Hand-over note, visit to a group of jobbing iron foundries

They want a cabin-operated hydraulic manipulator that picks hot castings out of the shake-out, turns them over and sets them down for fettling. Today that is done with chain hoists and crowbars, and people get burnt. The group fits out its own bays and will take twelve a year.

What it must do:
- Carry 250 kg anywhere in its working range.
- With the gripper pointing down, take castings off the floor from 2.3 to 3.5 m from the centre of swing. With the gripper level, reach 4.5 m.
- Grip pieces 50 to 600 mm across, and turn them over when held up to 300 mm off their centre of mass.
- Push a casting away along the floor with 2.5 kN, gripper down.
- Swing through 180 degrees, a loaded quarter turn at full reach in 6 seconds.
- Keep hold of the casting, and keep it up, if the oil or the current fails.

What it must fit:
- A concrete pad 1.6 m square. Apart from the arm, the whole machine must work within 2 m of the centre of swing.
- Their power packs: 180 bar, 80 L/min, with 24 V.
- The bay crane: 4 tonnes at most, without the power pack.

It works two shifts in sand, dust, sparks and radiant heat. The driver needs a closed cabin with a clear view of the gripper. Drivers come from the fettling shop and should manage it after a day. No finger may reach moving drive parts at floor level (ISO 13857).

Their fitters have a welding set and hand tools, so wearing parts must come out on site.

Price counts, but a stopped bay costs them more: a solid middle-class machine, not a premium one.

We build it in our own plate and machine shop. Twelve a year pays for no patterns or dies, and welded frames will be a little out of true before we machine them.

The designer's answer:

**Where the weight goes**

The casting weighs 2.45 kN, but the wrist and gripper that hold it will weigh more. I allow 750 kg for them and 300 kg for forearm, upper link and hoses, all to be weighed.

An excavator-type arm is the obvious layout. With the gripper level, the casting alone then loads the elbow over 4.1 m: 2.45 × 4.1 = 10 kNm. The gripper also tilts whenever the forearm moves, and the driver has to correct it. I choose parallelograms instead. A rear link keeps an elbow bracket level, and an upper link hands that level on to the wrist knuckle. The casting now loads the elbow only over the forearm's 2.0 m, or 4.9 kNm. The links take the rest.

A third parallelogram, of crank, front link and forearm, lets the lift cylinder lie in the turret. Both main cylinders are anchored behind the shoulder and don't travel with the arm.

The lower arm is 1,450 mm, on a shoulder 900 mm up, and swings from 130 to 50 degrees. The forearm is 2,000 mm. Fully forward and level, the wrist pivot stands at 1,450 × cos 50° + 2,000 = 2,930 mm. The pitch axis is 873 mm further, and the finger tips 1,225 mm beyond that: 5.03 m. Gripper down, the tips touch the floor from about 2.03 to 3.90 m.

Each main cylinder has a 90 mm bore and a 50 mm rod. I rate them at 160 bar, less 5% for seals.

- Lift: 6,362 mm² × 16 MPa × 0.95 × 0.279 m = 27 kNm. With the forearm level, the need is (1,000 × 2.0 + 300 × 1.0) × 9.81 = 22.6 kNm. At the ends of travel the lever falls to about 0.225 m, but 21.7 kNm still covers the 19 kNm needed there.
- Reach: fully forward the arm hangs on the rod side, 4,398 mm² × 16 × 0.95 × 0.247 m = 16.5 kNm. The need is 1,300 × 9.81 × 0.932 = 11.9 kNm, plus about 2.5 for lower arm, links and elbow bracket.

The upper link pulls hardest with the forearm raised. The wrist's moment of about 12 kNm then acts on a 186 mm lever, which gives 65 kN, or 30 MPa in the 101.6 × 8 tube at its screw holes. The forearm, a box of 8 and 10 mm plate, bends with 16.9 kNm at the front link's hub. Less the holes there it has about 390 cm³, which gives 43 MPa.

**A linkage that must not go flat**

The price of the crank is that forearm and lower arm can't use their full ranges together. The controller keeps the sum of shoulder and elbow travel between -7 and 100 degrees and slows over the last ten. A safety switch cuts all drives at -8.5 and 102. Past that, two elastomer buffers or two steel stops catch the arm before the links meet. Greatest reach lies in the slow zone, which I accept.

**Swinging, with the driver aboard**

A cabin on the floor would leave the driver looking at the back of the arm for part of the swing. Mine rides on the turret's left. It adds about 550 × 0.96² = 507 kg m² to some 20,000 at full reach, so it costs almost nothing. Laminated glass and, in front, a mesh guard stand between driver and casting. A 25 mm shield plate covers part of the cabin's side toward the arm.

The slew motor gives 125 cm³ × 16 MPa / 2π = 318 Nm. Through 6:1 and 136/23 teeth that is 11.3 kNm, and I count on 9.4 after losses. At 22 degrees a second a quarter turn takes 4.1 s, plus 0.8 s for starting and stopping. Hydraulic shock absorbers catch a striker beyond ±105 degrees.

The tipping moment is about 45 kNm. Twelve M24 anchors on a 1,010 mm circle see 4 × 45 / (12 × 1.01) = 15 kN each.

Two joysticks would be cheaper than a master arm, but the driver would have to think in joints. A small lever arm that the big one follows suits people from the fettling shop. Its swivel sets slew speed, since the cabin turns too.

**Wrist and gripper**

Yaw has one 50 mm cylinder and pitch has two. Raising a nearly level gripper, the pitch pair pulls on its rod sides: 2 × 1,257 mm² × 16 × 0.95 × 0.166 m = 6.3 kNm, against about 4.8. With the fingers down, the yoke rests on a steel stop, so a push on a casting doesn't go through the cylinders.

Roll must turn castings right over, so I use a 400 cm³ motor, not a cylinder with its limited angle. It is rated at 900 Nm. A casting held 300 mm off centre asks 250 × 9.81 × 0.3 = 736 Nm. Grip oil passes through two ring grooves into the roll shaft, so no hose winds up.

One 63 mm cylinder pushes the jaw tails apart, and a diagonal link times the jaws. Each tip presses with 47.4 kN × 150 / 695 = 10.2 kN when shut. At a friction of 0.2, 250 kg needs 6.1 kN. That is only 1.7 times, where a grip by friction should have twice. The cylinder must grow to at least 80 mm, for 76.4 × 150 / 695 = 16.5 kN, and jaws and pins must be redrawn and recalculated, as the levers stand only 84 mm apart. The tips open from 20 to about 680 mm. Fingers, pads and tips are 450 HB wear plate, and each finger comes off with three bolts.

**Built from plate**

Patterns don't pay at twelve a year, so structures are laser- or flame-cut S355, welded. Bosses and hubs are turned, welded in, and bored in line or honed afterwards, because welding pulls them out of true. Both slewing-ring seats keep 5.5 mm of stock until they are milled after welding. The arm's joint pins are hardened shafting in greased bronze bushes. The shoulder pin, of 42CrMo4, runs in spherical roller bearings, which follow the side plates as they flex.

Slewing ring, drives, cylinders, valves, sensors, seat and air unit are bought.

**Hoses and getting at things**

Valves for every axis on the turret would send eight working hoses round the elbow. A second manifold on the upper link leaves pressure, tank, a leak line and one multicore. Supply lines rise through the slewing ring in a slack coil.

Ring and turret go on the base first, then slew drive, main cylinders, crank and lower arm. Forearm, links, knuckle and wrist follow. The gripper is joined to its roll shaft and yoke on the bench. Cabin, main valves and hoses come last. Cylinder pins draw out once a keeper or two set screws are undone, and framed panes change from outside, the front one once the guard is off.

**Against the brief**

- 250 kg throughout: met by static calculation for the arm, with 27 kNm for 22.6 at the lift cylinder and 16.5 for 14.4 at the reach cylinder. Fatigue of the welds over two shifts has to be worked out before release. Not met for the grip, which holds 1.7 times the weight where it should hold twice; the larger cylinder, and jaws and pins to suit it, have to be worked out. Overload test to come.
- Floor 2.3 to 3.5 m: met, 2.03 to 3.90. Level reach: met, 5.03 m.
- 50 to 600 mm pieces: the opening is met, 20 to 680. At 600 mm the tips lean 23 degrees, and as tan 23° = 0.42 exceeds the friction of 0.2, a wide round piece slips out if it is taken at its middle. It must be taken 200 mm lower, where it is 2 × √(300² − 200²) = 447 mm wide and rests on the tips; that hold is to be tested.
- Turning at 300 mm off centre: the roll drive has 900 Nm for the 736 needed, but the 60 × 100 mm tips resist pivoting with at most 2 × 16.5 × 0.2 × 58 = 383 Nm, even with the larger cylinder: not met. They must bear on the casting further apart, and the cylinder must grow beyond 80 mm, as the same friction carries the weight too: 350 mm apart, the nearer ends would take 2.45 × (300 + 175) / 350 = 3.3 kN, and their half of the friction is 16.5 × 0.2 = 3.3 kN, with nothing in reserve. How far apart, how large a cylinder and the weight this adds have to be worked out. Whether the toothed tips then keep such a casting from pivoting between them is to be tested.
- 2.5 kN push: met by calculation. With the arm fully back it brings the shoulder to 17 kNm at most, of the 24.8 that the cylinder gives when it pushes.
- 180 degrees: met, 210. Quarter turn: 4.9 s calculated, to be tested.
- Holding on failure: every cylinder has holding valves, and slew and roll have spring-applied brakes. Leakage is to be tested. The jaws hold by trapped oil alone, and slacken as it leaks or cools: how long they hold has to be worked out, and whether they need an accumulator, which the model lacks.
- Pad: met for size, 1.36 m across the shock absorbers; the group must tell us its depth and concrete, to check them for the 45 kNm. Working circle: met, 1.66 m with the door shut; as it opens, the door swings out to 2.2 m, and I have to ask the group whether that space is free.
- Supply: pressure and voltage met. Flow is met for one main axis at a time: reach takes 65 L/min and lift 32, so together they slow down.
- 4 tonnes: met. I budgeted 3,000 kg; the pieces as drawn come to nearer 3,430, to be weighed.
- ISO 13857: not yet safely met at the slew gear, where the open slot is 8 mm wide and 24 deep. Up to 8 mm wide it needs 20 of depth, but beyond that 80, and a rolled skirt won't run that true. The slot must be drawn narrower.
- Closed cabin: met. View of the gripper, a day's learning, heat and dust: to be tested. Before that, the bare rubber hoses at wrist and gripper need fire sleeves, and the tips a steel chosen for the castings' heat, as 450 HB plate softens above about 250 °C.
- Wearing parts: fingers and pins come out with hand tools. Drawing the pressed bushes on site is to be tested.
- Price: not costed.

I leave two things simple. The master arm gives no force feedback, and roll and grip have no position sensor, so the driver steers them by eye.

The model that follows doesn't yet have the larger grip cylinder, the new tips, the fire sleeves or the narrower slot at the slew gear. All four hold up its release, as do the open sums on weld fatigue and on how long the jaws hold: until then a hot casting could fall, a hose burn through or a finger reach the gear.

design.py (build123d, millimetres) builds the pieces and their assembly, and ends with product, the parts list, where each made piece names the folder of its shop programs. Its other words: bodies: what moves as one, the first standing still; joins: how the copies of a body hold; joints: a tree, each at 0 in the pose drawn; stops: copies that meet at the end of a range; loops: pins that close a linkage; couples: gears, screws, belts and cables; cables: drawn only; order: each copy with the way it comes from, and how far; show: about six seconds of the product at work; stands: false if it is held, hung or bolted down; mounted: what a wall, door or bench holds; carries: the load of its use; yearly: how many are made in a year; spec: the ratings, loads, sizes and flows of such a product; drives: what moves each axis; tools: tool points with their payload. Part 1 of 7:

FILE: design.py
"""Cabin-operated hydraulic foundry manipulator, 250 kg class.

The arm points along +x and the cabin stands on its left (+y). Three parallelograms: the rear link keeps the elbow
bracket level, the upper link hands that on to the wrist knuckle, and crank and front link lift the forearm.
"""
import math
from collections import defaultdict, namedtuple

from build123d import *


def polar(r, angle, origin=(0, 0)):
    return origin[0] + r * math.cos(math.radians(angle)), origin[1] + r * math.sin(math.radians(angle))


def heading(a, b):
    return math.degrees(math.atan2(b[1] - a[1], b[0] - a[0]))


def height_on(line, x):
    (x0, y0), (x1, y1) = line
    return y0 + (y1 - y0) * (x - x0) / (x1 - x0)


def ring_of(count, d, start=0):
    return [polar(d / 2, start + 360 * k / count) for k in range(count)]


def corners_of(x, y, centre=(0, 0)):
    return [(centre[0] + a * x / 2, centre[1] + b * y / 2) for a in (-1, 1) for b in (-1, 1)]


# ================================================================ sizes
# ---- skeleton: (x, z) in the arm's plane
LOWER_ARM, FOREARM, CRANK = 1450, 2000, 455
LOWER_ANGLE, FOREARM_ANGLE, PITCH_ANGLE, ROLL_ANGLE = 130, -12.5, -2, 45
REAR_LEVER, UPPER_LEVER = (250, 183), (305, 70)  # length and angle of the levelling parallelograms' short sides
SHOULDER = (0, 900)
ELBOW = polar(LOWER_ARM, LOWER_ANGLE, SHOULDER)
WRIST = polar(FOREARM, FOREARM_ANGLE, ELBOW)
REAR_FOOT, REAR_HEAD = polar(*REAR_LEVER, SHOULDER), polar(*REAR_LEVER, ELBOW)
UPPER_TAIL, UPPER_NOSE = polar(*UPPER_LEVER, ELBOW), polar(*UPPER_LEVER, WRIST)
FRONT_FOOT, FRONT_HEAD = polar(CRANK, FOREARM_ANGLE, SHOULDER), polar(CRANK, FOREARM_ANGLE, ELBOW)
YAW_X, PITCH_AT, ROLL_OFFSET = 335, (873, -182), 177  # from the forearm's tip; the roll axis from the pitch axis
SLEW_RANGE, SHOULDER_RANGE, ELBOW_RANGE, YAW_RANGE, PITCH_RANGE, GRIP_RANGE = (-105, 105), (0, 80), (-25, 45), (-45, 45), (0, 98), (0, 28)

# ---- fits and threads
WELD_GAP, END_PLAY, PIN_PLAY, PRESS = 0.3, 0.5, 0.06, 0.09
THREAD_PITCH = {3: 0.5, 4: 0.7, 5: 0.8, 6: 1, 8: 1.25, 10: 1.5, 12: 1.75, 16: 2, 20: 2.5}
CLEAR = {3: 3.4, 4: 4.5, 5: 5.5, 6: 6.6, 8: 9, 10: 11, 12: 13.5, 16: 17.5, 20: 22}
Pipe = namedtuple("Pipe", "d pitch flats")
G14, G38, G12, G34 = Pipe(13.2, 1.337, 19), Pipe(16.7, 1.337, 22), Pipe(21, 1.814, 27), Pipe(26.4, 1.814, 32)  # ISO 228 ports
M25, NIPPLE = Pipe(25, 1.5, 30), Pipe(10, 1, 11)

# ---- pivots: a hub with two flanged bronze bushes, between the bosses of a fork
BUSH_L, BUSH_WALL, BUSH_FLANGE, BUSH_RIM = 40, 5, 4.5, 18
THRUST = BUSH_FLANGE + END_PLAY
GREASE_D, GREASE_HOLE, GREASE_Z, GREASE_GROOVE = 6, 5, 12.5, 1.5  # grease way, the hole in a bush, its distance from the flange, and the depth of the ring groove that feeds it
GREASE_RING = 1  # the depth of the groove that spreads it round a bush's bore
HEAD_NIPPLE, FOOT_NIPPLE, UPPER_EAR_NIPPLE = 70, -85, -110  # its angle at each end of the lower arm, and on the wrist
SCREW_SEAT = 2  # a set screw's tip stands this deep in its pin
LINK_PIN, MAIN_PIN, SHOULDER_PIN = 50, 60, 80
LINK_HUB_D, MAIN_HUB_D, NARROW_HUB, WIDE_HUB = 100, 110, 130, 210
FORK_BOSS_D, FORK_BOSS_L, FORK_T, EYE_R = 90, 40, 25, 65
NARROW_FORK, WIDE_FORK = NARROW_HUB / 2 + THRUST, WIDE_HUB / 2 + THRUST
EndPlate = namedtuple("EndPlate", "d t screw length keeper key keys screws")
END_PLATES = {LINK_PIN: EndPlate(68, 8, 16, 35, 74, 10, 14, 31), 45: EndPlate(66, 6, 12, 25, 70, 10, 12, 29), 30: EndPlate(48, 5, 10, 25, 54, 6, 7.5, 21)}
PIN_FLOAT, KEEPER_SCREW, KEY_SCREWS = 1, (6, 16), {10: 25, 6: 16}  # a pin is this much longer than its fork is wide; the keepers' screws
CAP_D, CAP_T, CAP_SINK, CAP_SCREWS, CAP_KEYS = 135, 10, 22.4, ring_of(4, 108, 45), [(-16, 0), (16, 0)]
SENSOR_D, SENSOR_FLANGE, SENSOR_H, SENSOR_PLUG_Z, SENSOR_SCREWS, MAGNET = 104, 8, 48, 32, [(0, -44), (0, 44)], (16, 6)
SENSOR_BOSS_L, SENSOR_RELIEF_Z, SENSOR_GAP = 56, 48, 1
MAGNET_SEAT = (MAGNET[0] + 0.1, MAGNET[1])

# ---- bought cylinders, 180 bar, with a greased spherical bearing in each eye; the main ones are made to order
Ram = namedtuple("Ram", "bore rod stroke closed barrel tube pin eye_r eye_w neck base piston gland port")
MAIN_RAM = Ram(90, 50, 435, 828, 709, 105, 45, 48, 40, 52, 30, 64, 70, G12)  # the cushioned ends of its stroke stop the shoulder 1.6 degrees outside its range
LIFT_RAM = MAIN_RAM._replace(stroke=335, closed=876)  # and these the elbow, 1.8 degrees outside
WRIST_RAM = Ram(50, 30, 300, 505, 464, 60, 25, 28, 30, 29, 22, 40, 73, G38)
PITCH_RAM = WRIST_RAM._replace(stroke=250)  # with a stop tube; 8 of its stroke are left when the yoke lies on its stop
GRIP_RAM = Ram(63, 35, 200, 425, 379, 75, 30, 32, 35, 34, 28, 50, 67, G38)
BAR, PILOT_D, PILOT_AT = 180, 6, (15, 15)  # pilot tubes lie beside and above the ports
RAM_BOSS_D, RAM_BOSS_L, RAM_FORK, RAM_ACCESS = 70, 75, MAIN_RAM.eye_w / 2 + 1, 76
SMALL_BOSS_D, SMALL_BOSS_L, SMALL_FORK, SMALL_SCREW_Z = 50, 34.5, WRIST_RAM.eye_w / 2 + END_PLAY, 7

# ---- base and slew
FLOOR_D, FLOOR_T, FLOOR_HOLE, ANCHORS, ANCHOR_HOLE = 1300, 25, 560, ring_of(12, 1010, 15), 28  # for M24 anchors, whose nuts stand inside the striker's path
DRUM_R, DRUM_T, DRUM_H, DRUM_GAP = 352, 12, 65, 58
GUSSET_T, GUSSET_TOE = 25, (480, 10)
SEAT_D, SEAT_BORE, SEAT_T, SEAT_STOCK = 820, 640, 24.5, 5.5  # the ring's seats keep this stock until they are milled flat after welding
BULKHEAD_X, BULKHEAD, BULKHEAD_PITCH, COUPLING_STUD = -350, (246, 60, 35), 46, 16
BULKHEAD_PORTS = [(pipe, ((k - 1.5) * BULKHEAD_PITCH, 0)) for k, pipe in enumerate((G14, M25, G34, G34))]  # leak oil, 24 V, tank, pressure
BULKHEAD_SCREWS, BULKHEAD_POST = [(-110, 0), (110, 0)], (32, 25)
MODULE, RING_TEETH, PINION_TEETH, BACKLASH = 6, 136, 23, 0.4
RACE_D, BALL_D, RING_BORE, RING_T, RING_H, RING_SINK = 700, 25, 596, 46, 56, 10
OUTER_CIRCLE = 760
OUTER_BOLTS, INNER_BOLTS = ring_of(24, OUTER_CIRCLE, 7.5), ring_of(24, 640, 7.5)
RING_Z = FLOOR_T + DRUM_H + SEAT_T
DECK_T, DECK_R, DECK_HOLE, DECK_NOSE, DECK_ACCESS, DECK_ACCESS_AT = 29.5, 470, 240, (660, 0, 110), 40, ring_of(2, OUTER_CIRCLE, 90)
DOWEL, DOWEL_SINK, DOWELS, TOOTH_NIPPLE = (12, 40), 16, ring_of(2, 640, 90), Pos(*polar(MODULE * RING_TEETH / 2, -72), DECK_T)
RACE_PORTS, RACE_BLOCK_AT = (-45, 45, 135, -135), (215, 390)  # the grease ports in the ring's bore, and their nipple block on the turret
DECK_Z = RING_Z + RING_H
DECK_TOP = DECK_Z + DECK_T
DRIVE_ANGLE = -45
DRIVE_AT = polar(MODULE * (RING_TEETH + PINION_TEETH) / 2, DRIVE_ANGLE)
DRIVE_SPIGOT, DRIVE_FLANGE, DRIVE_FLANGE_T, DRIVE_H, DRIVE_BOLTS = 160, 240, 20, 250, ring_of(8, 212, 22.5)
PINION_W, PINION_SHAFT, PINION_Z = 44, 65, RING_Z + 2
SKIRT_R, SKIRT_H, SKIRT_T, SKIRT_FLANGE, POCKET_R, POCKET_H = 418, 80, 3, (27, 4), 85, 58  # the slot left at the ring's seat is 8 wide and 24 deep, to ISO 13857
SKIRT_SCREWS = [*ring_of(8, 2 * (SKIRT_R + 18), 22.5), polar(POCKET_R + 18, DRIVE_ANGLE, DRIVE_AT)]
BUFFER, BUFFER_L, BUFFER_STROKE, BUFFER_BUTTON, BUFFER_NUT = Pipe(64, 2, 76), 190, 100, (48, 20), 10
STOP_R, STOP_Z, STOP_ANGLE, STOP_SIZE, STRIKER = 585, 41, 111, (90, 85, 40), (90, 132, 50)  # the striker meets a buffer at 106 degrees, and stands square to it at half stroke
STOP_CHAMFER, STRIKER_HEAD, STRIKER_SCREWS = 25, (180, 25), corners_of(46, 130)

# ---- turret
TURRET_HALF, TURRET_T = 155, 20
TURRET_FACE = TURRET_HALF + TURRET_T
NOSE_FOOT, SHOULDER_R, NOSE_ANGLE = (520, DECK_TOP), 175, 115
TURRET_OUTLINE = [(*NOSE_FOOT, 0), (*SHOULDER, SHOULDER_R), (-185, 1020, -25), (-385, 1040, 78), (-1225, 958, 30), (-1125, 385, 120), (-870, DECK_TOP + 200, 200)]
TURRET_SLOT, HOSE_WINDOW, HEEL_WINDOW = ((-720, 1015), 125, 36), ((0, 390), 240, 100), 130
NOSE_L, NOSE_NOTCH, NOSE_NOTCH_W, NOSE_HOLE, NOSE_INSET = 490, 355, 200, (245, 70), 14
RIB_X, RIB_H = -400, 200
REACH_ANCHOR, LIFT_ANCHOR, TAIL_AT, TAIL_TUBE = (-1070, 900), (-950, 400), (-1050, 650), (219, 12)
WEB_HALF, WEB_R, WEB_EYE = 55, 150, 60
PAD_D, PAD_T, HOUSING_D, HOUSING_FLANGE, HOUSING_FLANGE_T, HOUSING_SPIGOT, HOUSING_H = 300, 14.5, 160, 230, 22, 34, 32
PAD_GRIND = 0.5  # ground off its face after welding
HOUSING_BOLTS, SHIM_T = ring_of(6, 196, 30), 1
Taper = namedtuple("Taper", "bore od t b c roller count angle lean apex s")
BEARING_70, BEARING_80 = Taper(70, 125, 26.25, 24, 21, 12.9, 20, 16, 14.14, -179.9, 199.5), Taper(80, 140, 28.25, 26, 22, 14.1, 21, 16, 14.2, -202.9, 224.3)  # 30214, 30216
SHOULDER_BEARING, JOURNAL_Y, JOURNAL_L, STUB_D = (70, 125, 38), 158, 42, 45  # sealed spherical roller bearing 22214
TURRET_BOSS_L, TURRET_BOSS_Y, TURRET_SCREW_Z = 75, 120, 14

# ---- lower arm: x from the shoulder along the arm, y toward its back
ARM_HALF, ARM_WALL, ARM_DEPTH, ARM_SKIN, FOOT_WALL = 125, 12, 95, 12, 25
ARM_BOX = [(240, -ARM_DEPTH), (800, -ARM_DEPTH), (1050, ARM_DEPTH), (440, ARM_DEPTH)]
HEAD_FORK = [(LOWER_ARM, 0, 100), (850, 70, 30), (595, 22, 10), (595, -22, 10), (850, -70, 30)]
LINK_LIMITS, LINK_SWITCH_R, LINK_SWITCH_GAP, VANE, VANE_T = (-8.5, 102), 145, 4, (120, 160), 20  # shoulder plus elbow; a switch in the left fork sees a vane on the forearm between them
LINK_STOPS, CRANK_STOP = (-9, 109), (130, 55, 6)  # shoulder plus elbow at which the forearm meets its buffers and the crank its stops; a stop's foot, face and toe
LINK_BUFFER, LINK_BUFFER_X, LINK_BUFFER_Y, BUFFER_SEAT, BUFFER_SEAT_T = (90, 76, 25), 515, 62, (-70, 40), 35  # diameter, height and stud; its place along the forearm
FOOT_FORK = [(0, 0, 125), (400, -60, 25), (520, 55, 25), (330, 75, 45)]
FOOT_BOSS_D, FOOT_BOSS_L, CRANK_RELIEF = 130, 50, 50  # the front plate ends short of the sides, where the crank swings
REACH_LUG, REACH_LUG_R = (320, 70), 52
HEEL = polar(280, -73.5)  # on the crank, which points along the forearm
CRANK_HUB_D, CRANK_HUB_R, HEEL_R, CRANK_SCREWS = 130, 95, 60, (-35, 35)
CRANK_HALF = NARROW_FORK + FORK_T

# ---- rear and front link
REAR_BOSS_Y, REAR_BAR_Y, REAR_BAR, REAR_EYE, REAR_NECK = TURRET_BOSS_Y + TURRET_BOSS_L + THRUST, 205, 35, 85, 230
REAR_GREASE_Z = REAR_BAR_Y + FORK_T / 2 - REAR_BOSS_Y
REAR_CROSS, REAR_CROSS_T = (480, 600), 12
HOSE_ARM_X, HOSE_ARM, HOSE_HOLES, GROMMET_D = 1115, (255, 60, 20), (55, 110, 165, 220), 34
FRONT_TUBE, FRONT_CROSS, FRONT_CROSS_T, FRONT_BAR_Y, FRONT_CHEEK, CHEEK_T = (100, 8), (880, 1020), 15, 120, 330, 12
GREASE_BLOCK, GREASE_BLOCK_Z, GREASE_POINTS, GREASE_SCREWS = (110, 30, 22), 550, (-30, -10, 10, 30), [(-47, 0), (47, 0)]

# ---- elbow bracket: x from the elbow along the lower arm's line
BRACKET_R, BRACKET_L, BRACKET_Y, BRACKET_T, BRACKET_BOSS_D = 108, 365, 185, 20, 140
CROSS_TUBE, CROSS_X, UPPER_LUG_R, REAR_LUG_Y = (180, 16), 270, 72, 40
LUG_TOE, UPPER_LUG_END, REAR_LUG_END = 8, -30, 0  # the height of the lugs' toes, and where each ends on the tube's face toward the elbow
UPPER_LUG = polar(UPPER_LEVER[0], UPPER_LEVER[1] - LOWER_ANGLE)
REAR_LUG = polar(REAR_LEVER[0], REAR_LEVER[1] - LOWER_ANGLE)
BRACKET_FORK = ARM_HALF + FORK_T + THRUST

# ---- forearm: x from the elbow to the tip
FOREARM_HALF, FOREARM_WALL, FOREARM_SKIN, BOX_END = 100, 8, 10, FOREARM - 130
FOREARM_TOP, FOREARM_BOTTOM = [(BOX_END, 88), (60, 97)], [(260, -128), (BOX_END, -90)]
FOREARM_TAIL_R, BAFFLES = 97, (300, BOX_END - 12, LINK_BUFFER_X + FOREARM_WALL / 2)
TIP_FORK = [(FOREARM, 0, 74), (BOX_END, 68, 6), (1690, 15, 10), (1690, -25, 10), (BOX_END, -68, 6)]
LIFT_EYE_X, LIFT_EYE_Y, LIFT_EYE, LIFT_EYE_T = 1170, -85, (90, 105, 62), 15  # height of its hole, outer and inner radius

# ---- upper link: x from the elbow bracket to the knuckle
UPPER_TUBE, TAIL_CHEEK, NOSE_CHEEK = (101.6, 8), 190, 480
CHEEK_SCREWS, CHEEK_PAD = [(300, 0), (390, 0)], (70, 120, (215, 0))
SHELF_X, SHELF, SHELF_Y, SADDLE_T = 345, (400, 110, 15), 65, 12
HOOP_AT, HOOP_L, HOOP_T = (500, 2088), 250, 6
HOOP_NEAR, HOOP_FAR, HOOP_H = -130, 105, 282
HOOP = [(HOOP_FAR, 0), (HOOP_FAR, 195), (5, HOOP_H), (HOOP_NEAR + HOOP_T, HOOP_H)]
HOOP_BASE_T, HOOP_WINDOW, LAMP_AT, LAMP_SCREWS = 10, ((125, 160), 150, 135), (150, 78), [(0, 0), (0, -30)]
HOOP_PAD = (110, 36, (105, 45))

# ---- knuckle: x and y from the forearm's tip
KNUCKLE_R, KNUCKLE_EYE, KNUCKLE_FRONT = 90, 68, [(135, -90, 0), (178, 160, 20)]
KNUCKLE_WALL_X, KNUCKLE_WALL_T, KNUCKLE_WALL_TOP, KNUCKLE_HALF = 105, 20, 200, FOREARM_HALF - THRUST
NOSE_TOP, NOSE_PLATE_T, NOSE_PLATE_L, KNUCKLE_DECK_T, KNUCKLE_DECK_L, KNUCKLE_HOLE = 58, 20, 235, 20, 190, ((85, -14), 70)
YAW_HUB, YAW_SCREWS = (-93, 90), (-40, 5)
YAW_RAM_Z, YAW_ANCHOR, YAW_LEVER, YAW_LUG_T, YAW_LUG_R = 125, (-275, 265), polar(200, 75), 20, 44
YAW_LUG_Z = WRIST_RAM.tube / 2 + 1

# ---- wrist housing, in the knuckle's coordinates
WRIST_HALF, WRIST_T, WRIST_BACK, WRIST_BACK_TOP = 197, 20, 453, 235
LOWER_EAR_T, LOWER_EAR_X, LOWER_EAR_HALF, UPPER_EAR_T, UPPER_EAR_HALF, EAR_R = 35, (365, 525), 227, 25, 110, 82
LOWER_EAR_TOP, UPPER_EAR_Z = YAW_HUB[0] - THRUST, YAW_HUB[1] + THRUST
LOWER_EAR_Z, EAR_DRAIN, EAR_DRAINS = LOWER_EAR_TOP - LOWER_EAR_T, 6.6, [(x, y) for x in (400, 500) for y in (-140, 140)]  # drains
WRIST_BOTTOM, WRIST_PEAK = -320, 345
WRIST_OUTLINE = [(LOWER_EAR_X[0], LOWER_EAR_Z), (LOWER_EAR_X[0], -148), (545, WRIST_BOTTOM, 20), (770, WRIST_BOTTOM, 100), (915, -285, 80), (985, -220, 60), (992, -85, 70),
                 (545, WRIST_PEAK, 40), (WRIST_BACK, WRIST_PEAK, 35), (WRIST_BACK, LOWER_EAR_TOP), (LOWER_EAR_X[1], LOWER_EAR_TOP), (LOWER_EAR_X[1], LOWER_EAR_Z)]
WRIST_WINDOW, PITCH_ANCHOR, PEAK_BOSS_D, PEAK_T = ((711, -130), 156), (505, 290), 55, 8
PITCH_BOSS_D, PITCH_BOSS_L, WRIST_FLOOR, WRIST_FLOOR_T = 148, 35, (550, 740), 15
EAR_PAD = [(WRIST_BACK + 6, 52), (535, 48, 40), (655, 110, 12), (520, 170, 40), (WRIST_BACK + 6, 155)]
SENSOR_GUARD, SENSOR_GUARD_H = (139.7, 4), 200
GUIDE, GUIDE_Z, GUIDE_HOLES = (122, 184), 50, [(37, -55), (37, 0), (37, 55), (85, -27.5), (85, 27.5)]
PITCH_STOP, PITCH_STOP_TONGUE = (-125, -30), (85, 166)  # its seams, from the pitch axis, and each tongue's edges, from the middle

# ---- pitch yoke: x and y from the pitch axis; roll unit: z along its axis, 0 level with the pitch axis
YOKE_T, PITCH_RAM_Y, PITCH_LUG = 20, 142, (160, -53)
YOKE_CHEEK_T = 15  # cheeks and ribs: with the gripper raised, the pitch cylinders' barrels pass between them
YOKE_HALF, YOKE_WEB_X, YOKE_WEB_Y, YOKE_PAD = WRIST_HALF - THRUST, (25, 112), -85, (76, 62, 3)
HUB_WAIST = (96, 44)  # leaves 8 to the rods at the end of their stroke
YOKE_OUTLINE = [(0, 0, 75), (55, -97, 25), (195, -78, 30), (208, -50, 30), (165, 15, 35), (85, 70, 25)]
ROLL_D, ROLL_HEAD_D, ROLL_STEP, ROLL_ENDS = 184, 200, 14, (-110, 62)
BRAKE_H, BRAKE_SEAM, BRAKE_PILOT = 53, 26, 6
LOWER_CONE_Z, UPPER_CUP_Z, LAND_D, LAND_Z = -96, 25, 75, (-62, 20)
OIL_GROOVES, SEAL_GROOVES, OIL_GROOVE, SEAL_GROOVE = (-37.5, -4.5), (-54, -21, 12), (10, 83), (4.2, 86)  # width and diameter; the seals' to ISO 7425-2
LAND_BORE, LAND_LEAD, LEAK_WAY, LEAK_Z, SPOT_FACE = 75.3, 7, (8, 50.5), 39, (24, 1)
FILL_PLUGS, FILL_D, FILL_WAY = [(-70, 51), (-35, 51), (-70, 22)], 4, 45.5  # angle and height of each, and the way behind it
OIL_ANGLES, SHAFT_OIL_R, SHAFT_OIL_D, OIL_D = (144, 216), 20, 11, 6
ROLL_SEAL_D, SEAL_W, ROLL_NUT, SHAFT_TOP = 100, 12, (65, 2, 85, 14), 68  # shaft nut M65x2
SHAFT_FLANGE_D, SHAFT_FLANGE_Z, SPIGOT_D, SPIGOT_L, FLANGE_SCREWS = 170, (-140, -112), 80, 10, ring_of(8, 132, 22.5)
MOTOR_SHAFT, MOTOR_KEY, SOCKET_DEPTH = 40, (12, 23.3), 60  # two DIN 6885 keys 12 x 8 x 50
MOTOR_FLANGE, MOTOR_FLANGE_T, MOTOR_H, MOTOR_BOLTS = 136, 20, 130, ring_of(4, 160, 45)
MOTOR_VALVE = 90  # the face of its holding valves, from the axis
FLANGE_T, COUPLING_BOLTS, COUPLING_R, CUSHION, STUD_D, STUD_HEAD, STUD_THREAD = 40, ring_of(6, 380), 46, (63, 25), 35, 10, 34
STUD_FLATS = 55

# ---- gripper: x across the jaws, y along the roll axis; jaws: x outward from their pivot
TOP_T, CHEEK_Y, CHEEK_TOP, CHEEK_BOTTOM = 30, 100, 160, -657
TOP_Y = SHAFT_FLANGE_Z[0] - FLANGE_T - CUSHION[1] - TOP_T
JAW_PIVOT, JAW_BOSS_D, JAW_BOSS_PROUD, JAW_RECESS = (175, -530), 135, 25, 76
GRIP_WINDOW, TIMING_WINDOW, TIE_W, TIE_T = ((0, -370), 90), 58, 110, 20
WEAR_STRIP, WEAR_STRIP_T = (210, 48, (0, -620)), 10
JAW_TAIL, TIMING_PIN, TIMING_EYE, TIMING_HALF = (130, 150), (-55, 74), 32, 20
LEVER_Y, LEVER_T, GRIP_BOSS_D, GRIP_BOSS_L = 42, 20, 54, 46
GRIP_FORK = GRIP_RAM.eye_w / 2 + END_PLAY
LEVER_OUTLINE = [(-8, -245, 26), (135, -182, 40), (140, 147, 47), (*TIMING_PIN, 42), (TIMING_PIN[0], -TIMING_PIN[1], 42), (-63, -150, -28)]
FINGER_BOLTS, FINGER_HOLE, FINGER_T, FINGER_PAD_T = [(131, -186), (24, -232), (28, -135)], 20.5, 50, 15
TIP, TIP_TEETH, TOOTH_DEPTH, TIP_AT = (50, 60, 100), 3, 8, (-115, -695)
FINGER_OUTLINE = [(-10, -100, 20), (-8, -518, 40), (TIP_AT[0], TIP_AT[1] + 25), (TIP_AT[0], TIP_AT[1] - 25), (-95, TIP_AT[1] - 25, 20), (117, -528, 30), (168, -160, 25)]
FINGER_PAD = [(65, -510, 14), (*FINGER_BOLTS[0], 27), (*FINGER_BOLTS[2], 28), (22, -300, 24)]

# ---- cabin and its bracket
CABIN_X, CABIN_Y, CABIN_Z = (-850, 432), (460, 1420), (495, 2095)
WALL_T, CORNER_R, RETURN, CABIN_FLOOR_T, POST = 3, 20, 70, 8, (50, 4)
CABIN_W, CABIN_H, CABIN_MIDDLE = CABIN_Y[1] - CABIN_Y[0], CABIN_Z[1] - CABIN_Z[0] - WALL_T, sum(CABIN_Y) / 2
SIDE_WINDOW = [(298, 905), (298, 1985), (-345, 1985), (-345, 1172)]
FRONT_WINDOW, REAR_WINDOW, DOOR_WINDOW = corners_of(800, 1300, (CABIN_MIDDLE, 1355)), corners_of(600, 450, (CABIN_MIDDLE, 1760)), corners_of(460, 800, (-50, 1500))
PANE_T, PANE_LAP, FRAME_W, FRAME_T, FRAME_SINK = 12, 20, 44, 5, 13.5
CHANNEL_LEG, CHANNEL_BACK, CHANNEL_LIP, SPACER, SPACER_PIP, SPACER_THREAD, FRAME_PITCH = 3.5, 6, (4, 1.2), (18, 19), 6, 13, 340  # the pane stands in its rubber channel on the frame's spacers
DOORWAY, DOOR_LAP, DOOR_T, DOOR_GAP, DOOR_SEAL_T, HINGE_Z, HINGE_D, HINGE_L, LATCH_AT = corners_of(650, 1440, (-25, 1280)), 25, 5, 7, 9.5, (800, 1750), 18, 120, (262, 1200)
LATCH, DOOR_SEAL_W = Pipe(22, 1.5, 32), 10
DOOR_OPEN, HOLDER_AT, PULL, PULL_AT = 170, (-700, 900), (180, 50, 20), (110, 1000)  # the pull: between its feet, high, thick
PULL_SCREWS = [(PULL_AT[0] + way * PULL[0] / 2, PULL_AT[1]) for way in (-1, 1)]
HINGE_AT = (DOORWAY[0][0] - DOOR_LAP - HINGE_D / 2 - WELD_GAP / 2, CABIN_Y[1] + HINGE_D / 2 + WELD_GAP / 2)
DOOR_SWITCH, DOOR_SWITCH_AT, DOOR_SWITCH_L, DOOR_SWITCH_GAP, SWITCH_TAB_T = Pipe(18, 1, 24), (245, 1975), 60, 3, 8
GUARD_X, GUARD_Z, GUARD_T, GUARD_RIM, MESH, GUARD_ARM_Z, GUARD_ARM = 532, (688, 2080), 8, 36, (50, 4), (845, 1900), (30, 8)
BEAM, BEAM_X, BEAM_END, MOUNT, MOUNT_BOSS = (100, 80, 8), (300, -420), 1400, (75, 50), (24, 18)
BEAM_TOP, MOUNT_Y = CABIN_Z[0] - MOUNT[1], (560, 1320)
BRACKET_PLATE_T, BRACKET_BOLTS = 20, [(x, z) for x in (-450, -170, 170, 310) for z in (265, 520)]
BRACKET_FOOT, KEY_NOTCH = DECK_TOP + 15, (50, 140)  # its edge clears the turret's fillet weld
BRACE, BRACE_Z, BRACE_SLOPE, BRACE_L = (60, 100, 6), 273, 6, 1160
SHIELD_X, SHIELD_Y, SHIELD_TOP, SHIELD_T = (-360, 175), 400, 945, 25
STRINGER, STRINGER_T, TREAD = [(1215, 385), (1400, 130), (1570, 150), (1385, 440)], 8, ((1465, 165), 140, 10)
SEAT_AT, SEAT_BOLTS, PEDAL_AT, PEDAL_BOLTS = (-380, 1020), corners_of(240, 240), (150, 1000), [(0, -55), (0, 55)]
COOLER_AT, COOLER, COOLER_BOLTS = (CABIN_MIDDLE, 1100), (480, 600, 230), corners_of(420, 540)

# ---- master arm
CONSOLE, CONSOLE_AT, CONSOLE_Z, COLUMN, COLUMN_FLANGE, CONSOLE_SCREWS = (340, 200, 6), (-370, 680), 1030, (60.3, 4), (66, 130, 12), corners_of(40, 100)
MASTER_AT, STOP_BUTTON_AT, KEY_SWITCH_AT, DISPLAY_AT, DISPLAY_BOLTS = (120, 35), (110, -60), (-90, 72), (-90, -30), [(0, -40), (0, 40)]
POT_D, POT_FLANGE, POT_BODY, POT_SCREWS, HUB_D, HUB_OUT, HUB_SCREWS = 74, 6, (50, 36), ring_of(4, 62, 45), 40, 14, ring_of(4, 26, 45)
SWIVEL, SWIVEL_T, SWIVEL_R, SWIVEL_FOOT, SWIVEL_PIVOT = (68, 163, 76), 8, 15, 44, 125
MASTER_LEVER, MASTER_LEVER_T, HANDLE_BLOCK, HANDLE = 320, 12, (44, 70, 22), (32, 115)
LEVER_TAIL, COUNTERWEIGHT, COUNTERWEIGHT_THREAD = 110, (90, 70), 22  # 3.5 kg, which balances the 3.9 N m of lever and handle

# ---- valves and boxes
MANIFOLD, STATIONS, MANIFOLD_BOLTS = (250, 90, 95), (-75, -25, 25, 75), corners_of(226, 68)
VALVE_SCREWS = [(-15.5, -20.25), (-16.25, 20.25), (16.25, 20.25), (15.5, -20.25)]  # ISO 4401 size 03 face
VALVE_PT, VALVE_AB, VALVE_PIN = (10.4, 1.25), (-7.55, 9.95), (16.25, 12.75)  # its ports lie 12.7, 21.5 and 30.2 from the first pair of screws
VALVE_PORT, VALVE_SEAT = 7, 42
P_GALLERY, T_GALLERY, GALLERY_D, WORK_PORT_Z = (13, 20), (-8, 50), 16, 80  # (y, z) in the manifold
MANIFOLD_AT = (-680, 765)
SHUT_OFF_T, SHUT_OFF_SCREWS = 55, [(-18, 16), (20, 52), (-10, 82)]  # (y, z) on the manifold's end
COVER_X, COVER_Z, COVER_DEPTH, COVER_T, COVER_R, COVER_LIP = (-870, -490), (590, 975), 345, 2, 30, 35
NOTCH_DEPTH, NOTCH_Z, NOTCH_R, TRIM_WALL, TRIM_GRIP = 200, (160, 260), 12, 2, 8  # the notch for the hoses, from the cover's top
COVER_SCREWS = [(x, z) for x in (COVER_X[0] - 21, COVER_X[1] + 21) for z in (COVER_Z[0] + 40, COVER_Z[1] - 40)]
BOX_AT, BOX, BOX_T, BOX_SCREWS, LID_LIP = (-335, 460), (200, 236, 150), 3, corners_of(150, 186), 28
LID_GAP, LID_SEAL = 4, (10, 6)  # the foam is squeezed by a third
BOX_END_T, BOX_END_IN, BOX_GLANDS = 10, 4, [(22 * (k - 3), 110 if k % 2 else 70) for k in range(7)]
GLAND = Pipe(16, 1.5, 20)
BOARD, BOARD_HOLES, STANDOFF_D, STANDOFF_H = (186, 180, 1.6), [(x, y) for x in (-88, 88) for y in (-84, 0, 84)] + [(x, y) for x in (-36, 36) for y in (-84, 84)], 4.2, 12
BOARD_PLUGS = [(x, y) for y in (64, -64) for x in range(-72, 73, 24)]


# ================================================================ sketches and features
def belt(*circles):
    """The outline that runs counter-clockwise round circles (x, y, r); r = 0 is a corner, r < 0 a hollow."""
    ways = [heading(a, b) + math.degrees(math.asin((a[2] - b[2]) / math.dist(a[:2], b[:2]))) for a, b in zip(circles, circles[1:] + circles[:1])]
    with BuildSketch() as sketch:
        with BuildLine():
            for k, (here, after) in enumerate(zip(circles, circles[1:] + circles[:1])):
                sweep = (ways[k] - ways[k - 1]) % 360 - 360 * (here[2] < 0)
                if here[2]:
                    ThreePointArc(*(polar(here[2], ways[k - 1] - 90 + sweep * share, here) for share in (0, 0.5, 1)))
                Line(polar(here[2], ways[k] - 90, here), polar(after[2], ways[k] - 90, after))
        make_face()
    return sketch.sketch


def turn_at(before, here, after):
    return (heading(here, after) - heading(before, here) + 180) % 360 - 180


def outline(*corners):
    """A counter-clockwise polygon; a corner (x, y, r) is rounded."""
    circles = []
    for k, here in enumerate(corners):
        before, turn = corners[k - 1], turn_at(corners[k - 1], here, corners[(k + 1) % len(corners)])
        r = math.copysign(here[2], turn) if len(here) > 2 else 0
        circles.append((*polar(r / math.cos(math.radians(turn / 2)), heading(before, here) + 90 + turn / 2, here), r))
    return belt(*circles)


def shifted(before, here, after, by):
    """A corner of a line that is moved to its left."""
    turn = turn_at(before, here, after) if before and after else 0
    return polar(by / math.cos(math.radians(turn / 2)), (heading(before, here) if before else heading(here, after)) + 90 + turn / 2, here)


def folded(line, t, radii):
    """The section of sheet that lies to the left of line; radii are the bends' inner radii, or one for all."""
    outer, inner = [line[0]], [shifted(None, *line[:2], t)]
    for k, corner in enumerate(zip(line, line[1:], line[2:])):
        r, left = radii[k] if isinstance(radii, tuple) else radii, turn_at(*corner) > 0
        outer.append((*corner[1], r + t * left))
        inner.append((*shifted(*corner, t), r + t * (not left)))
    return outline(*outer, line[-1], shifted(*line[-2:], None, t), *inner[::-1])


def window(corners, grow=0, r=25):
    """A convex opening with round corners, grown all round."""
    middle = tuple(sum(c[k] for c in corners) / len(corners) for k in (0, 1))
    ring = sorted(corners, key=lambda c: heading(middle, c))
    return outline(*[(*shifted(ring[k - 1], c, ring[(k + 1) % len(ring)], -grow), r) for k, c in enumerate(ring)])


def strip(length, width):
    """A plate from x = 0 to length, centred across."""
    return outline((0, -width / 2), (length, -width / 2), (length, width / 2), (0, width / 2))


def section(*points):
    """Half the section of a turned piece, as (radius, z)."""
    with BuildSketch(Plane.XZ) as sketch:
        Polygon(*points, align=None)
    return sketch.sketch


def sleeve(d, bore, z0, z1):
    """The section of a boss with broken edges."""
    return section((bore / 2 + 1, z0), (d / 2 - 1, z0), (d / 2, z0 + 1), (d / 2, z1 - 1), (d / 2 - 1, z1), (bore / 2 + 1, z1), (bore / 2, z1 - 1), (bore / 2, z0 + 1))


def rod(d, length):
    """The section of a pin with a lead-in at each end."""
    r, z = (d - PIN_PLAY) / 2, length / 2
    return section((0, -z), (r - 1, -z), (r, 3 - z), (r, z - 3), (r - 1, z), (0, z))


def tube(d, wall):
    with BuildSketch() as sketch:
        Circle(d / 2)
        Circle(d / 2 - wall, mode=Mode.SUBTRACT)
    return sketch.sketch


def box_tube(w, h, wall):
    with BuildSketch() as sketch:
        RectangleRounded(w, h, 2 * wall)
        RectangleRounded(w - 2 * wall, h - 2 * wall, wall, mode=Mode.SUBTRACT)
    return sketch.sketch


def hexagon(flats):
    with BuildSketch() as sketch:
        RegularPolygon(flats / 2, 6, major_radius=False)
    return sketch.sketch


def gear(teeth, thinner=0):
    """Involute teeth of 20 degrees, one of them on +x."""
    pitch = MODULE * teeth / 2
    base, root, tip = pitch * math.cos(math.radians(20)), pitch - 1.25 * MODULE, pitch + MODULE
    involute = lambda r: math.degrees(math.tan(a := math.acos(min(base / r, 1))) - a)
    half = lambda r: 90 / teeth - math.degrees(thinner / 2 / pitch) + involute(pitch) - involute(r)
    foot, fillet = max(base, root), math.degrees(0.37 * MODULE / root) * (root < base)
    radii = [foot + (tip - foot) * share for share in (0, 0.08, 0.25, 0.5, 0.75, 1)]
    with BuildSketch() as sketch:
        with BuildLine():
            for k in range(teeth):
                middle, step = 360 * k / teeth, 360 / teeth
                for way in (-1, 1):
                    flank = [polar(r, middle + way * half(r)) for r in radii]
                    Spline(*flank) if root < base else ThreePointArc(flank[0], flank[3], flank[5])
                    if fillet:  # as the hob leaves it
                        Spline(*[polar(root + up * MODULE, middle + way * (half(foot) + out * fillet)) for up, out in ((0, 1), (0.045, 0.6), (0.17, 0.29), (0.32, 0.11))], flank[0])
                ThreePointArc(*(polar(tip, middle + way * half(tip)) for way in (-1, 0, 1)))
                ThreePointArc(*(polar(root, middle + a) for a in (half(foot) + fillet, step / 2, step - half(foot) - fillet)))
        make_face()
    return sketch.sketch


BELOW, ABOVE = (Align.CENTER, Align.CENTER, Align.MAX), (Align.CENTER, Align.CENTER, Align.MIN)


def drill(d, *places):
    with Locations(*places):
        Hole(d / 2)


def seat(d, *places):
    """Holes for bosses and tubes that are welded in."""
    drill(d + WELD_GAP, *places)


def blind(d, depth, *places):
    with Locations(*places):
        Cylinder(d / 2, depth, align=BELOW, mode=Mode.SUBTRACT)


def tapped(d, depth, *places, pitch=None):
    """Blind threads, drilled three pitches deeper."""
    pitch = pitch or THREAD_PITCH[d]
    blind(d, depth, *places)
    blind(round((d - pitch) * 20) / 20, depth + 3 * pitch, *places)


def slot(at, length, width):
    with Locations(at):
        Box(length - width, width, 500, mode=Mode.SUBTRACT)
    drill(width, *[(at[0] + way * (length - width) / 2, at[1]) for way in (-1, 1)])


def radial(r, z, angle=0):
    """A place on a round face, with its z pointing outward."""
    return Rot(0, 0, angle) * Pos(r, 0, z) * Rot(0, 90, 0)


def nipple_way(place, depth):
    """A grease nipple's thread, and the way that leads on from it."""
    tapped(NIPPLE.d, 8, place, pitch=NIPPLE.pitch)
    blind(GREASE_D, depth, place)


def screw_seats(pin, screw, *heights):
    """Seats for set screws, which keep a pin from turning and from walking out."""
    blind(screw + 0.5, SCREW_SEAT, *[radial((pin - PIN_PLAY) / 2, z) for z in heights])


def pin_ends(length):
    return Pos(0, 0, length / 2), Pos(0, 0, -length / 2) * Rot(180, 0, 0)


# ================================================================ pieces shared by the pivots
def grease_groove(r, z):
    """A ring groove outside, which finds the grease way however the piece is turned."""
    return section(*[(x, z + way * GREASE_D / 2) for x, way in ((r - GREASE_GROOVE, -1), (r, -1), (r, 1), (r - GREASE_GROOVE, 1))])


def bush(pin, fed=None):
    """Its bore is turned over size by what it closes when it is pressed in. A fed bush takes its grease through the wall, so far from its flange."""
    r, outer, rim = pin / 2 + 0.4 * PRESS, pin / 2 + BUSH_WALL + PRESS / 2, pin / 2 + BUSH_RIM
    with BuildPart() as part:
        revolve(section((r + 0.5, -BUSH_L), (outer - 0.7, -BUSH_L), (outer, 2 - BUSH_L), (outer, 0), (rim, 0), (rim, BUSH_FLANGE - 0.5), (rim - 0.5, BUSH_FLANGE),
                        (r + 1, BUSH_FLANGE), (r, BUSH_FLANGE - 1), (r, 0.5 - BUSH_L)), Axis.Z)
        if fed:
            revolve(grease_groove(outer, -fed), Axis.Z, mode=Mode.SUBTRACT)
            revolve(grease_groove(pin / 2 + GREASE_RING, -fed), Axis.Z, mode=Mode.SUBTRACT)
            blind(GREASE_HOLE, 2 * BUSH_WALL, radial(outer, -fed))
    return part.part


def make_link_bush():
    return bush(LINK_PIN)


def make_rear_bush():
    return bush(LINK_PIN, fed=REAR_GREASE_Z)


def make_main_bush():
    return bush(MAIN_PIN, fed=GREASE_Z)


def make_shoulder_bush():
    return bush(SHOULDER_PIN, fed=GREASE_Z)


def greased_hub(d, pin, length):
    """A bush sits in each end, and the room between them holds grease."""
    with BuildPart() as part:
        revolve(sleeve(d, pin + 2 * BUSH_WALL, -length / 2, length / 2), Axis.Z)
        blind(NIPPLE.d, d / 2, radial(d / 2, 0))
    return part.part


def make_narrow_hub():
    return greased_hub(LINK_HUB_D, LINK_PIN, NARROW_HUB)


def make_wide_hub():
    return greased_hub(LINK_HUB_D, LINK_PIN, WIDE_HUB)


def make_forearm_hub():
    return greased_hub(MAIN_HUB_D, MAIN_PIN, WIDE_HUB)


def make_knuckle_hub():
    return greased_hub(MAIN_HUB_D, MAIN_PIN, 2 * KNUCKLE_HALF)


def make_yoke_hub():
    """Waisted where the pitch cylinders' rods pass."""
    d, width = HUB_WAIST
    with BuildPart() as part:
        add(greased_hub(MAIN_HUB_D, MAIN_PIN, 2 * YOKE_HALF))
        for way in (-1, 1):
            extrude(Pos(0, 0, way * PITCH_RAM_Y) * tube(MAIN_HUB_D, (MAIN_HUB_D - d) / 2), width / 2, both=True, mode=Mode.SUBTRACT)
    return part.part


def keeper_screws(pin):
    return [(0, way * END_PLATES[pin].screws) for way in (-1, 1)]


def keeper_keys(pin):
    return [(way * END_PLATES[pin].keys, 0) for way in (-1, 1)]


def keeper_boss(d, pin, length):
    """A fork's boss, tapped for the keeper of its pin."""
    with BuildPart() as part:
        revolve(sleeve(d, pin, 0, length), Axis.Z)
        tapped(KEEPER_SCREW[0], 14, *[(x, y, length) for x, y in keeper_screws(pin)])
    return part.part


def make_fork_boss():
    return keeper_boss(FORK_BOSS_D, LINK_PIN, FORK_BOSS_L)


def make_ram_boss():
    return keeper_boss(RAM_BOSS_D, MAIN_RAM.pin, RAM_BOSS_L)


def make_small_boss():
    with BuildPart() as part:
        revolve(sleeve(SMALL_BOSS_D, WRIST_RAM.pin, 0, SMALL_BOSS_L), Axis.Z)
        blind(8, SMALL_BOSS_D / 2, radial(SMALL_BOSS_D / 2, SMALL_SCREW_Z))
    return part.part


def make_grip_boss():
    return keeper_boss(GRIP_BOSS_D, GRIP_RAM.pin, GRIP_BOSS_L)


def plated_pin(d, span):
    """A pin with an end plate on its +z end; a keeper on the other end holds it in its fork and keeps it from turning."""
    end, length = END_PLATES[d], span + PIN_FLOAT
    near, far = pin_ends(length)
    with BuildPart() as part:
        revolve(rod(d, length), Axis.Z)
        tapped(end.screw, end.length - end.t + 4, near)
        tapped(end.key, KEY_SCREWS[end.key] - end.t + 3, *[far * Pos(*at) for at in keeper_keys(d)])
    return part.part


def make_narrow_pin():
    return plated_pin(LINK_PIN, 2 * (NARROW_FORK + FORK_BOSS_L))


def make_wide_pin():
    return plated_pin(LINK_PIN, 2 * (WIDE_FORK + FORK_BOSS_L))


def make_ram_pin():
    return plated_pin(MAIN_RAM.pin, 2 * (RAM_FORK + RAM_BOSS_L))


def make_grip_pin():
    return plated_pin(GRIP_RAM.pin, 2 * (GRIP_FORK + GRIP_BOSS_L))


def make_small_pin():
    with BuildPart() as part:
        revolve(rod(WRIST_RAM.pin, 2 * (SMALL_FORK + SMALL_BOSS_L) - 1), Axis.Z)
        tapped(8, 16, pin_ends(2 * (SMALL_FORK + SMALL_BOSS_L) - 1)[0])  # for a puller
        screw_seats(WRIST_RAM.pin, 8, SMALL_FORK + SMALL_SCREW_Z, -SMALL_FORK - SMALL_SCREW_Z)
    return part.part


def capped_pin(length):
    """A pin that hangs on a cap, which keeps it from turning."""
    with BuildPart() as part:
        revolve(rod(MAIN_PIN, length), Axis.Z)
        tapped(10, 19, *[(x, y, length / 2) for x, y in CAP_KEYS])
    return part.part


ELBOW_PIN_L, KNUCKLE_PIN_L, PITCH_PIN_L = 2 * BRACKET_Y + BRACKET_T - 1, 2 * (FOREARM_HALF + FORK_T) - 1, 2 * (WRIST_HALF + PITCH_BOSS_L) - 1
REAR_PIN_L, YAW_PIN_L = (span + 2 * (SENSOR_BOSS_L - SENSOR_GAP) for span in (2 * REAR_BOSS_Y, UPPER_EAR_Z - LOWER_EAR_TOP))
YAW_PIN_Z = (UPPER_EAR_Z + LOWER_EAR_TOP) / 2


def make_elbow_pin():
    return capped_pin(ELBOW_PIN_L)


def make_knuckle_pin():
    return capped_pin(KNUCKLE_PIN_L)


def make_pitch_pin():
    return capped_pin(PITCH_PIN_L)


def sensed_pin(d, length, screws):
    """A pin with a sensor's magnet in its end."""
    with BuildPart() as part:
        revolve(rod(d, length), Axis.Z)
        blind(*MAGNET_SEAT, pin_ends(length)[0])
        screw_seats(d, 12, *screws)
    return part.part


def make_rear_pin():
    return sensed_pin(LINK_PIN, REAR_PIN_L, [way * (TURRET_BOSS_Y + TURRET_SCREW_Z) for way in (-1, 1)])


def make_yaw_pin():
    return sensed_pin(MAIN_PIN, YAW_PIN_L, [z - YAW_PIN_Z for z in YAW_SCREWS])


def end_plate(pin):
    end = END_PLATES[pin]
    with BuildPart() as part:
        Cylinder(end.d / 2, end.t, align=ABOVE)
        Hole(CLEAR[end.screw] / 2)
    return part.part


def make_link_end_plate():
    return end_plate(LINK_PIN)


def make_ram_end_plate():
    return end_plate(MAIN_RAM.pin)


def make_grip_end_plate():
    return end_plate(GRIP_RAM.pin)


def keeper(pin):
    """Two screws go into the pin, and two into the boss."""
    end = END_PLATES[pin]
    with BuildPart() as part:
        ear, middle = end.keeper / 2 - end.screws, (0, 0, pin / 2 + 4)
        extrude(belt((0, -end.screws, ear), middle, (0, end.screws, ear), middle), end.t)
        drill(CLEAR[end.key], *keeper_keys(pin))
        drill(CLEAR[KEEPER_SCREW[0]], *keeper_screws(pin))
    return part.part


def make_link_keeper():
    return keeper(LINK_PIN)


def make_ram_keeper():
    return keeper(MAIN_RAM.pin)


def make_grip_keeper():
    return keeper(GRIP_RAM.pin)


def make_plain_cap(screws=CAP_SCREWS):
    with BuildPart() as part:
        Cylinder(CAP_D / 2, CAP_T, align=ABOVE)
        with Locations(*[(x, y, CAP_T) for x, y in screws]):
            CounterSinkHole(CLEAR[10] / 2, CAP_SINK / 2, counter_sink_angle=90)
    return part.part


def make_pin_cap():
    return make_plain_cap(CAP_SCREWS + CAP_KEYS)


SENSOR_RELIEF = radial(MAIN_HUB_D / 2, SENSOR_RELIEF_Z, 180)


def sensor_boss(pin, fed):
    """Grease comes from the plate round it and goes on into the bush. What reaches the room under the sensor leaves by a relief valve."""
    with BuildPart() as part:
        revolve(sleeve(MAIN_HUB_D, pin + 2 * BUSH_WALL, 0, SENSOR_BOSS_L), Axis.Z)
        revolve(grease_groove(MAIN_HUB_D / 2, fed), Axis.Z, mode=Mode.SUBTRACT)
        blind(GREASE_HOLE, MAIN_HUB_D / 2, radial(MAIN_HUB_D / 2, fed))
        tapped(6, 12, *[(x, y, SENSOR_BOSS_L) for x, y in SENSOR_SCREWS])
        blind(NIPPLE.d, MAIN_HUB_D / 2, SENSOR_RELIEF)
    return part.part


# ================================================================ base
def make_floor_plate():
    with BuildPart() as part:
        Cylinder(FLOOR_D / 2, FLOOR_T, align=ABOVE)
        Hole(FLOOR_HOLE / 2)
        drill(ANCHOR_HOLE, *ANCHORS)
    return part.part


def make_base_drum():
    """Rolled from strip, and left open at the back for the bulkhead and its posts."""
    with BuildPart() as part:
        with BuildSketch(Plane.XZ.rotated((0, 0, DRUM_GAP / 2 - 180))):
            with Locations((DRUM_R - DRUM_T, 0)):
                Rectangle(DRUM_T, DRUM_H, align=Align.MIN)
        revolve(axis=Axis.Z, revolution_arc=360 - DRUM_GAP)
    return part.part


def make_drum_gusset():
    """Closes each end of the drum, and leads the pull round the opening to the anchors."""
    with BuildPart() as part:
        extrude(outline((SEAT_BORE / 2, 0), (GUSSET_TOE[0], 0), GUSSET_TOE, (SEAT_D / 2 - 5, DRUM_H), (SEAT_BORE / 2, DRUM_H)), GUSSET_T)
    return part.part


def make_ring_seat():
    with BuildPart() as part:
        Cylinder(SEAT_D / 2, SEAT_T, align=ABOVE)
        Hole(SEAT_BORE / 2)
        drill(16, *OUTER_BOLTS)
    return part.part


def make_bulkhead():
    """Couplings are screwed in from outside and hose ends from inside; it comes out with its hoses, so that they are made up in the open."""
    with BuildPart() as part:
        Box(*BULKHEAD, align=ABOVE)
        for pipe, at in BULKHEAD_PORTS:
            drill(pipe.d, at)
        drill(CLEAR[10], *BULKHEAD_SCREWS)
    return part.part


def make_bulkhead_post():
    with BuildPart() as part:
        Box(BULKHEAD_POST[0], DRUM_H, BULKHEAD_POST[1], align=ABOVE)
        Hole(10 / 2)
    return part.part

def make_stop_block():
    """Its corners are cut off where the pinion's guard passes."""
    half, height, t = STOP_SIZE[0] / 2, *STOP_SIZE[1:]
    with BuildPart() as part:
        extrude(outline((-half, 0, 3), (half, 0, 3), (half, height - STOP_CHAMFER), (half - STOP_CHAMFER, height), (STOP_CHAMFER - half, height), (-half, height - STOP_CHAMFER)), t)
        drill(BUFFER.d + 1, (0, STOP_Z))
    return part.part


# ================================================================ turret
def make_deck():
    with BuildPart() as part:
        extrude(belt((0, 0, DECK_R), (*DRIVE_AT, DRIVE_FLANGE / 2 + 20), DECK_NOSE), DECK_T)
        Hole(DECK_HOLE / 2)
        drill(CLEAR[16], *INNER_BOLTS)
        drill(DECK_ACCESS, *DECK_ACCESS_AT)  # turned over each of the toothed ring's screws, to tighten it
        drill(DOWEL[0], *DOWELS)  # dowels and spigot set the gears' centre distance
        drill(DRIVE_SPIGOT, DRIVE_AT)
        nipple_way(TOOTH_NIPPLE, DECK_T)  # feeds the ring's teeth
        with Locations(DRIVE_AT):
            drill(12, *DRIVE_BOLTS)
        with Locations((STOP_R, 0)):
            drill(20, *STRIKER_SCREWS)
        tapped(8, 15, *[Pos(*at) * Rot(180, 0, 0) for at in SKIRT_SCREWS])
    return part.part


def make_striker():
    """Screwed under the deck once that is milled."""
    (width, height, t), (span, head) = STRIKER, STRIKER_HEAD
    half = [(t / 2, -height, 5), (t / 2, -head, 15), (span / 2, -head), (span / 2, 0)]
    with BuildPart() as part:
        extrude(outline(*half, *[(-x, *rest) for x, *rest in half[::-1]]), width)
        drill(CLEAR[20], *[Pos(y, 0, width / 2 + x) * Rot(90, 0, 0) for x, y in STRIKER_SCREWS])
    return part.part


# ---- the guard round the slew gearing: z = 0 is the deck's underside, and the pinion lies on +x
POCKET_X = math.hypot(*DRIVE_AT)
SKIRT_GAP, POCKET_GAP = (2 * math.degrees(math.acos((a ** 2 + POCKET_X ** 2 - b ** 2) / (2 * a * POCKET_X)))
                         for a, b in ((SKIRT_R + SKIRT_T, POCKET_R + SKIRT_T), (POCKET_R + SKIRT_T, SKIRT_R + SKIRT_T)))


def make_skirt_flange():
    """Holds the skirt round."""
    width, t = SKIRT_FLANGE
    with BuildPart() as part:
        with BuildSketch():
            for grow, mode in ((SKIRT_T + width, Mode.ADD), (SKIRT_T, Mode.SUBTRACT)):
                Circle(SKIRT_R + grow, mode=mode)
                with Locations((POCKET_X, 0)):
                    Circle(POCKET_R + grow, mode=mode)
        extrude(amount=t)
        with Locations(Rot(0, 0, -DRIVE_ANGLE)):
            drill(CLEAR[8], *SKIRT_SCREWS)
    return part.part


def make_gear_skirt():
    """Rolled from strip, with a notch for the pinion."""
    with BuildPart() as part:
        extrude(tube(2 * (SKIRT_R + SKIRT_T), SKIRT_T), -SKIRT_H)
        with BuildSketch(Plane.XZ.rotated((0, 0, -SKIRT_GAP / 2))):
            with Locations((SKIRT_R, 0)):
                Rectangle(4 * SKIRT_T, 2 * POCKET_H)
        revolve(axis=Axis.Z, revolution_arc=SKIRT_GAP, mode=Mode.SUBTRACT)
    return part.part


def make_pinion_guard():
    with BuildPart() as part:
        with BuildSketch(Plane.XZ.rotated((0, 0, POCKET_GAP / 2 - 180))):
            with Locations((POCKET_R, -POCKET_H)):
                Rectangle(SKIRT_T, POCKET_H, align=Align.MIN)
        revolve(axis=Axis.Z, revolution_arc=360 - POCKET_GAP)
    return part.part


def make_pinion_floor():
    with BuildPart() as part:
        Cylinder(POCKET_R + SKIRT_T, SKIRT_T, align=ABOVE)
        drill(2 * (SKIRT_R + SKIRT_T), (-POCKET_X, 0))
    return part.part


HEEL_AT = polar(math.hypot(*HEEL), heading((0, 0), HEEL) + FOREARM_ANGLE, SHOULDER)


def turret_side(*threads):
    with BuildPart() as part:
        extrude(belt(*TURRET_OUTLINE), TURRET_T)
        drill(HOUSING_D + 4, SHOULDER)
        seat(LINK_HUB_D, REAR_FOOT)
        seat(TAIL_TUBE[0], TAIL_AT)
        drill(RAM_ACCESS, REACH_ANCHOR, LIFT_ANCHOR)
        drill(HEEL_WINDOW, HEEL_AT)
        slot(*TURRET_SLOT)
        slot(*HOSE_WINDOW)
        for d, places in threads:
            drill(d, *places)
    return part.part


def make_right_turret_side():
    box, block = [(BOX_AT[0] + x, BOX_AT[1] + y) for x, y in BOX_SCREWS], [(RACE_BLOCK_AT[0] + y, RACE_BLOCK_AT[1] + x) for x, y in GREASE_SCREWS]
    return turret_side((10, [(MANIFOLD_AT[0] + y, MANIFOLD_AT[1] + x) for x, y in MANIFOLD_BOLTS]), (6, COVER_SCREWS + box + block))


def make_left_turret_side():
    return turret_side((20, BRACKET_BOLTS))


def make_turret_nose():
    """Notched for the crank."""
    half = TURRET_HALF
    with BuildPart() as part:
        extrude(outline((0, -half), (NOSE_L, -half), (NOSE_L, 12 - half), (NOSE_NOTCH, -NOSE_NOTCH_W / 2, 15), (NOSE_NOTCH, NOSE_NOTCH_W / 2, 15), (NOSE_L, half - 12), (NOSE_L, half), (0, half)), TURRET_T)
        drill(NOSE_HOLE[1], (NOSE_HOLE[0], 0))
    return part.part


def make_turret_rib():
    with BuildPart() as part:
        extrude(strip(RIB_H, 2 * TURRET_HALF), TURRET_T)
        drill(100, (RIB_H / 2, 0))
    return part.part


def make_tail_tube():
    with BuildPart() as part:
        extrude(tube(*TAIL_TUBE), TURRET_FACE + 12, both=True)
    return part.part


def make_anchor_web():
    with BuildPart() as part:
        extrude(belt((*LIFT_ANCHOR, WEB_EYE), (*TAIL_AT, WEB_R), (*REACH_ANCHOR, WEB_EYE), (*TAIL_AT, WEB_R)), FORK_T)
        seat(TAIL_TUBE[0], TAIL_AT)
        seat(RAM_BOSS_D, LIFT_ANCHOR, REACH_ANCHOR)
    return part.part


def make_shoulder_pad():
    with BuildPart() as part:
        Cylinder(PAD_D / 2, PAD_T, align=ABOVE)
        Hole(HOUSING_D / 2)
        drill(12, *HOUSING_BOLTS)
    return part.part


def make_turret_boss():
    with BuildPart() as part:
        revolve(sleeve(LINK_HUB_D, LINK_PIN, 0, TURRET_BOSS_L), Axis.Z)
        blind(12, LINK_HUB_D / 2, radial(LINK_HUB_D / 2, TURRET_SCREW_Z))
    return part.part


HOUSING_Y = TURRET_FACE + PAD_T + SHIM_T
CUP_Z, SHOULDER_END = JOURNAL_Y + SHOULDER_BEARING[2] - HOUSING_Y, HOUSING_Y + HOUSING_H - SENSOR_GAP


def make_bearing_shim():
    """Its thickness is picked on assembly, so that neither shoulder bearing is pressed along its axis."""
    with BuildPart() as part:
        Cylinder(HOUSING_FLANGE / 2, SHIM_T, align=ABOVE)
        Hole(HOUSING_D / 2 + 0.5)
        drill(CLEAR[12], *HOUSING_BOLTS)
    return part.part


def make_bearing_housing():
    """Carries a spherical roller bearing, which follows the side plate as it flexes and does not push it outward; z = 0 is the face that bears on the shim."""
    r, spigot, cup, rim = HOUSING_D / 2, HOUSING_D / 2 - 0.03, SHOULDER_BEARING[1] / 2 - 0.01, HOUSING_FLANGE / 2
    with BuildPart() as part:
        revolve(section((cup + 1, -HOUSING_SPIGOT), (spigot - 1, -HOUSING_SPIGOT), (spigot, 1 - HOUSING_SPIGOT), (spigot, 0), (rim, 0), (rim, HOUSING_FLANGE_T - 3), (rim - 3, HOUSING_FLANGE_T), (r, HOUSING_FLANGE_T),
                        (r, HOUSING_H - 3), (r - 3, HOUSING_H), (25, HOUSING_H), (25, HOUSING_FLANGE_T), (cup - 7, HOUSING_FLANGE_T), (cup - 7, CUP_Z), (cup, CUP_Z), (cup, 2 - HOUSING_SPIGOT)), Axis.Z)
        drill(CLEAR[12], *HOUSING_BOLTS)
        drill(6, *SENSOR_SCREWS)
    return part.part


def make_boss_lid():
    """Shuts the far end of a sensed pin."""
    with BuildPart() as part:
        Cylinder(SENSOR_D / 2, SENSOR_FLANGE, align=ABOVE)
        drill(CLEAR[6], *SENSOR_SCREWS)
    return part.part
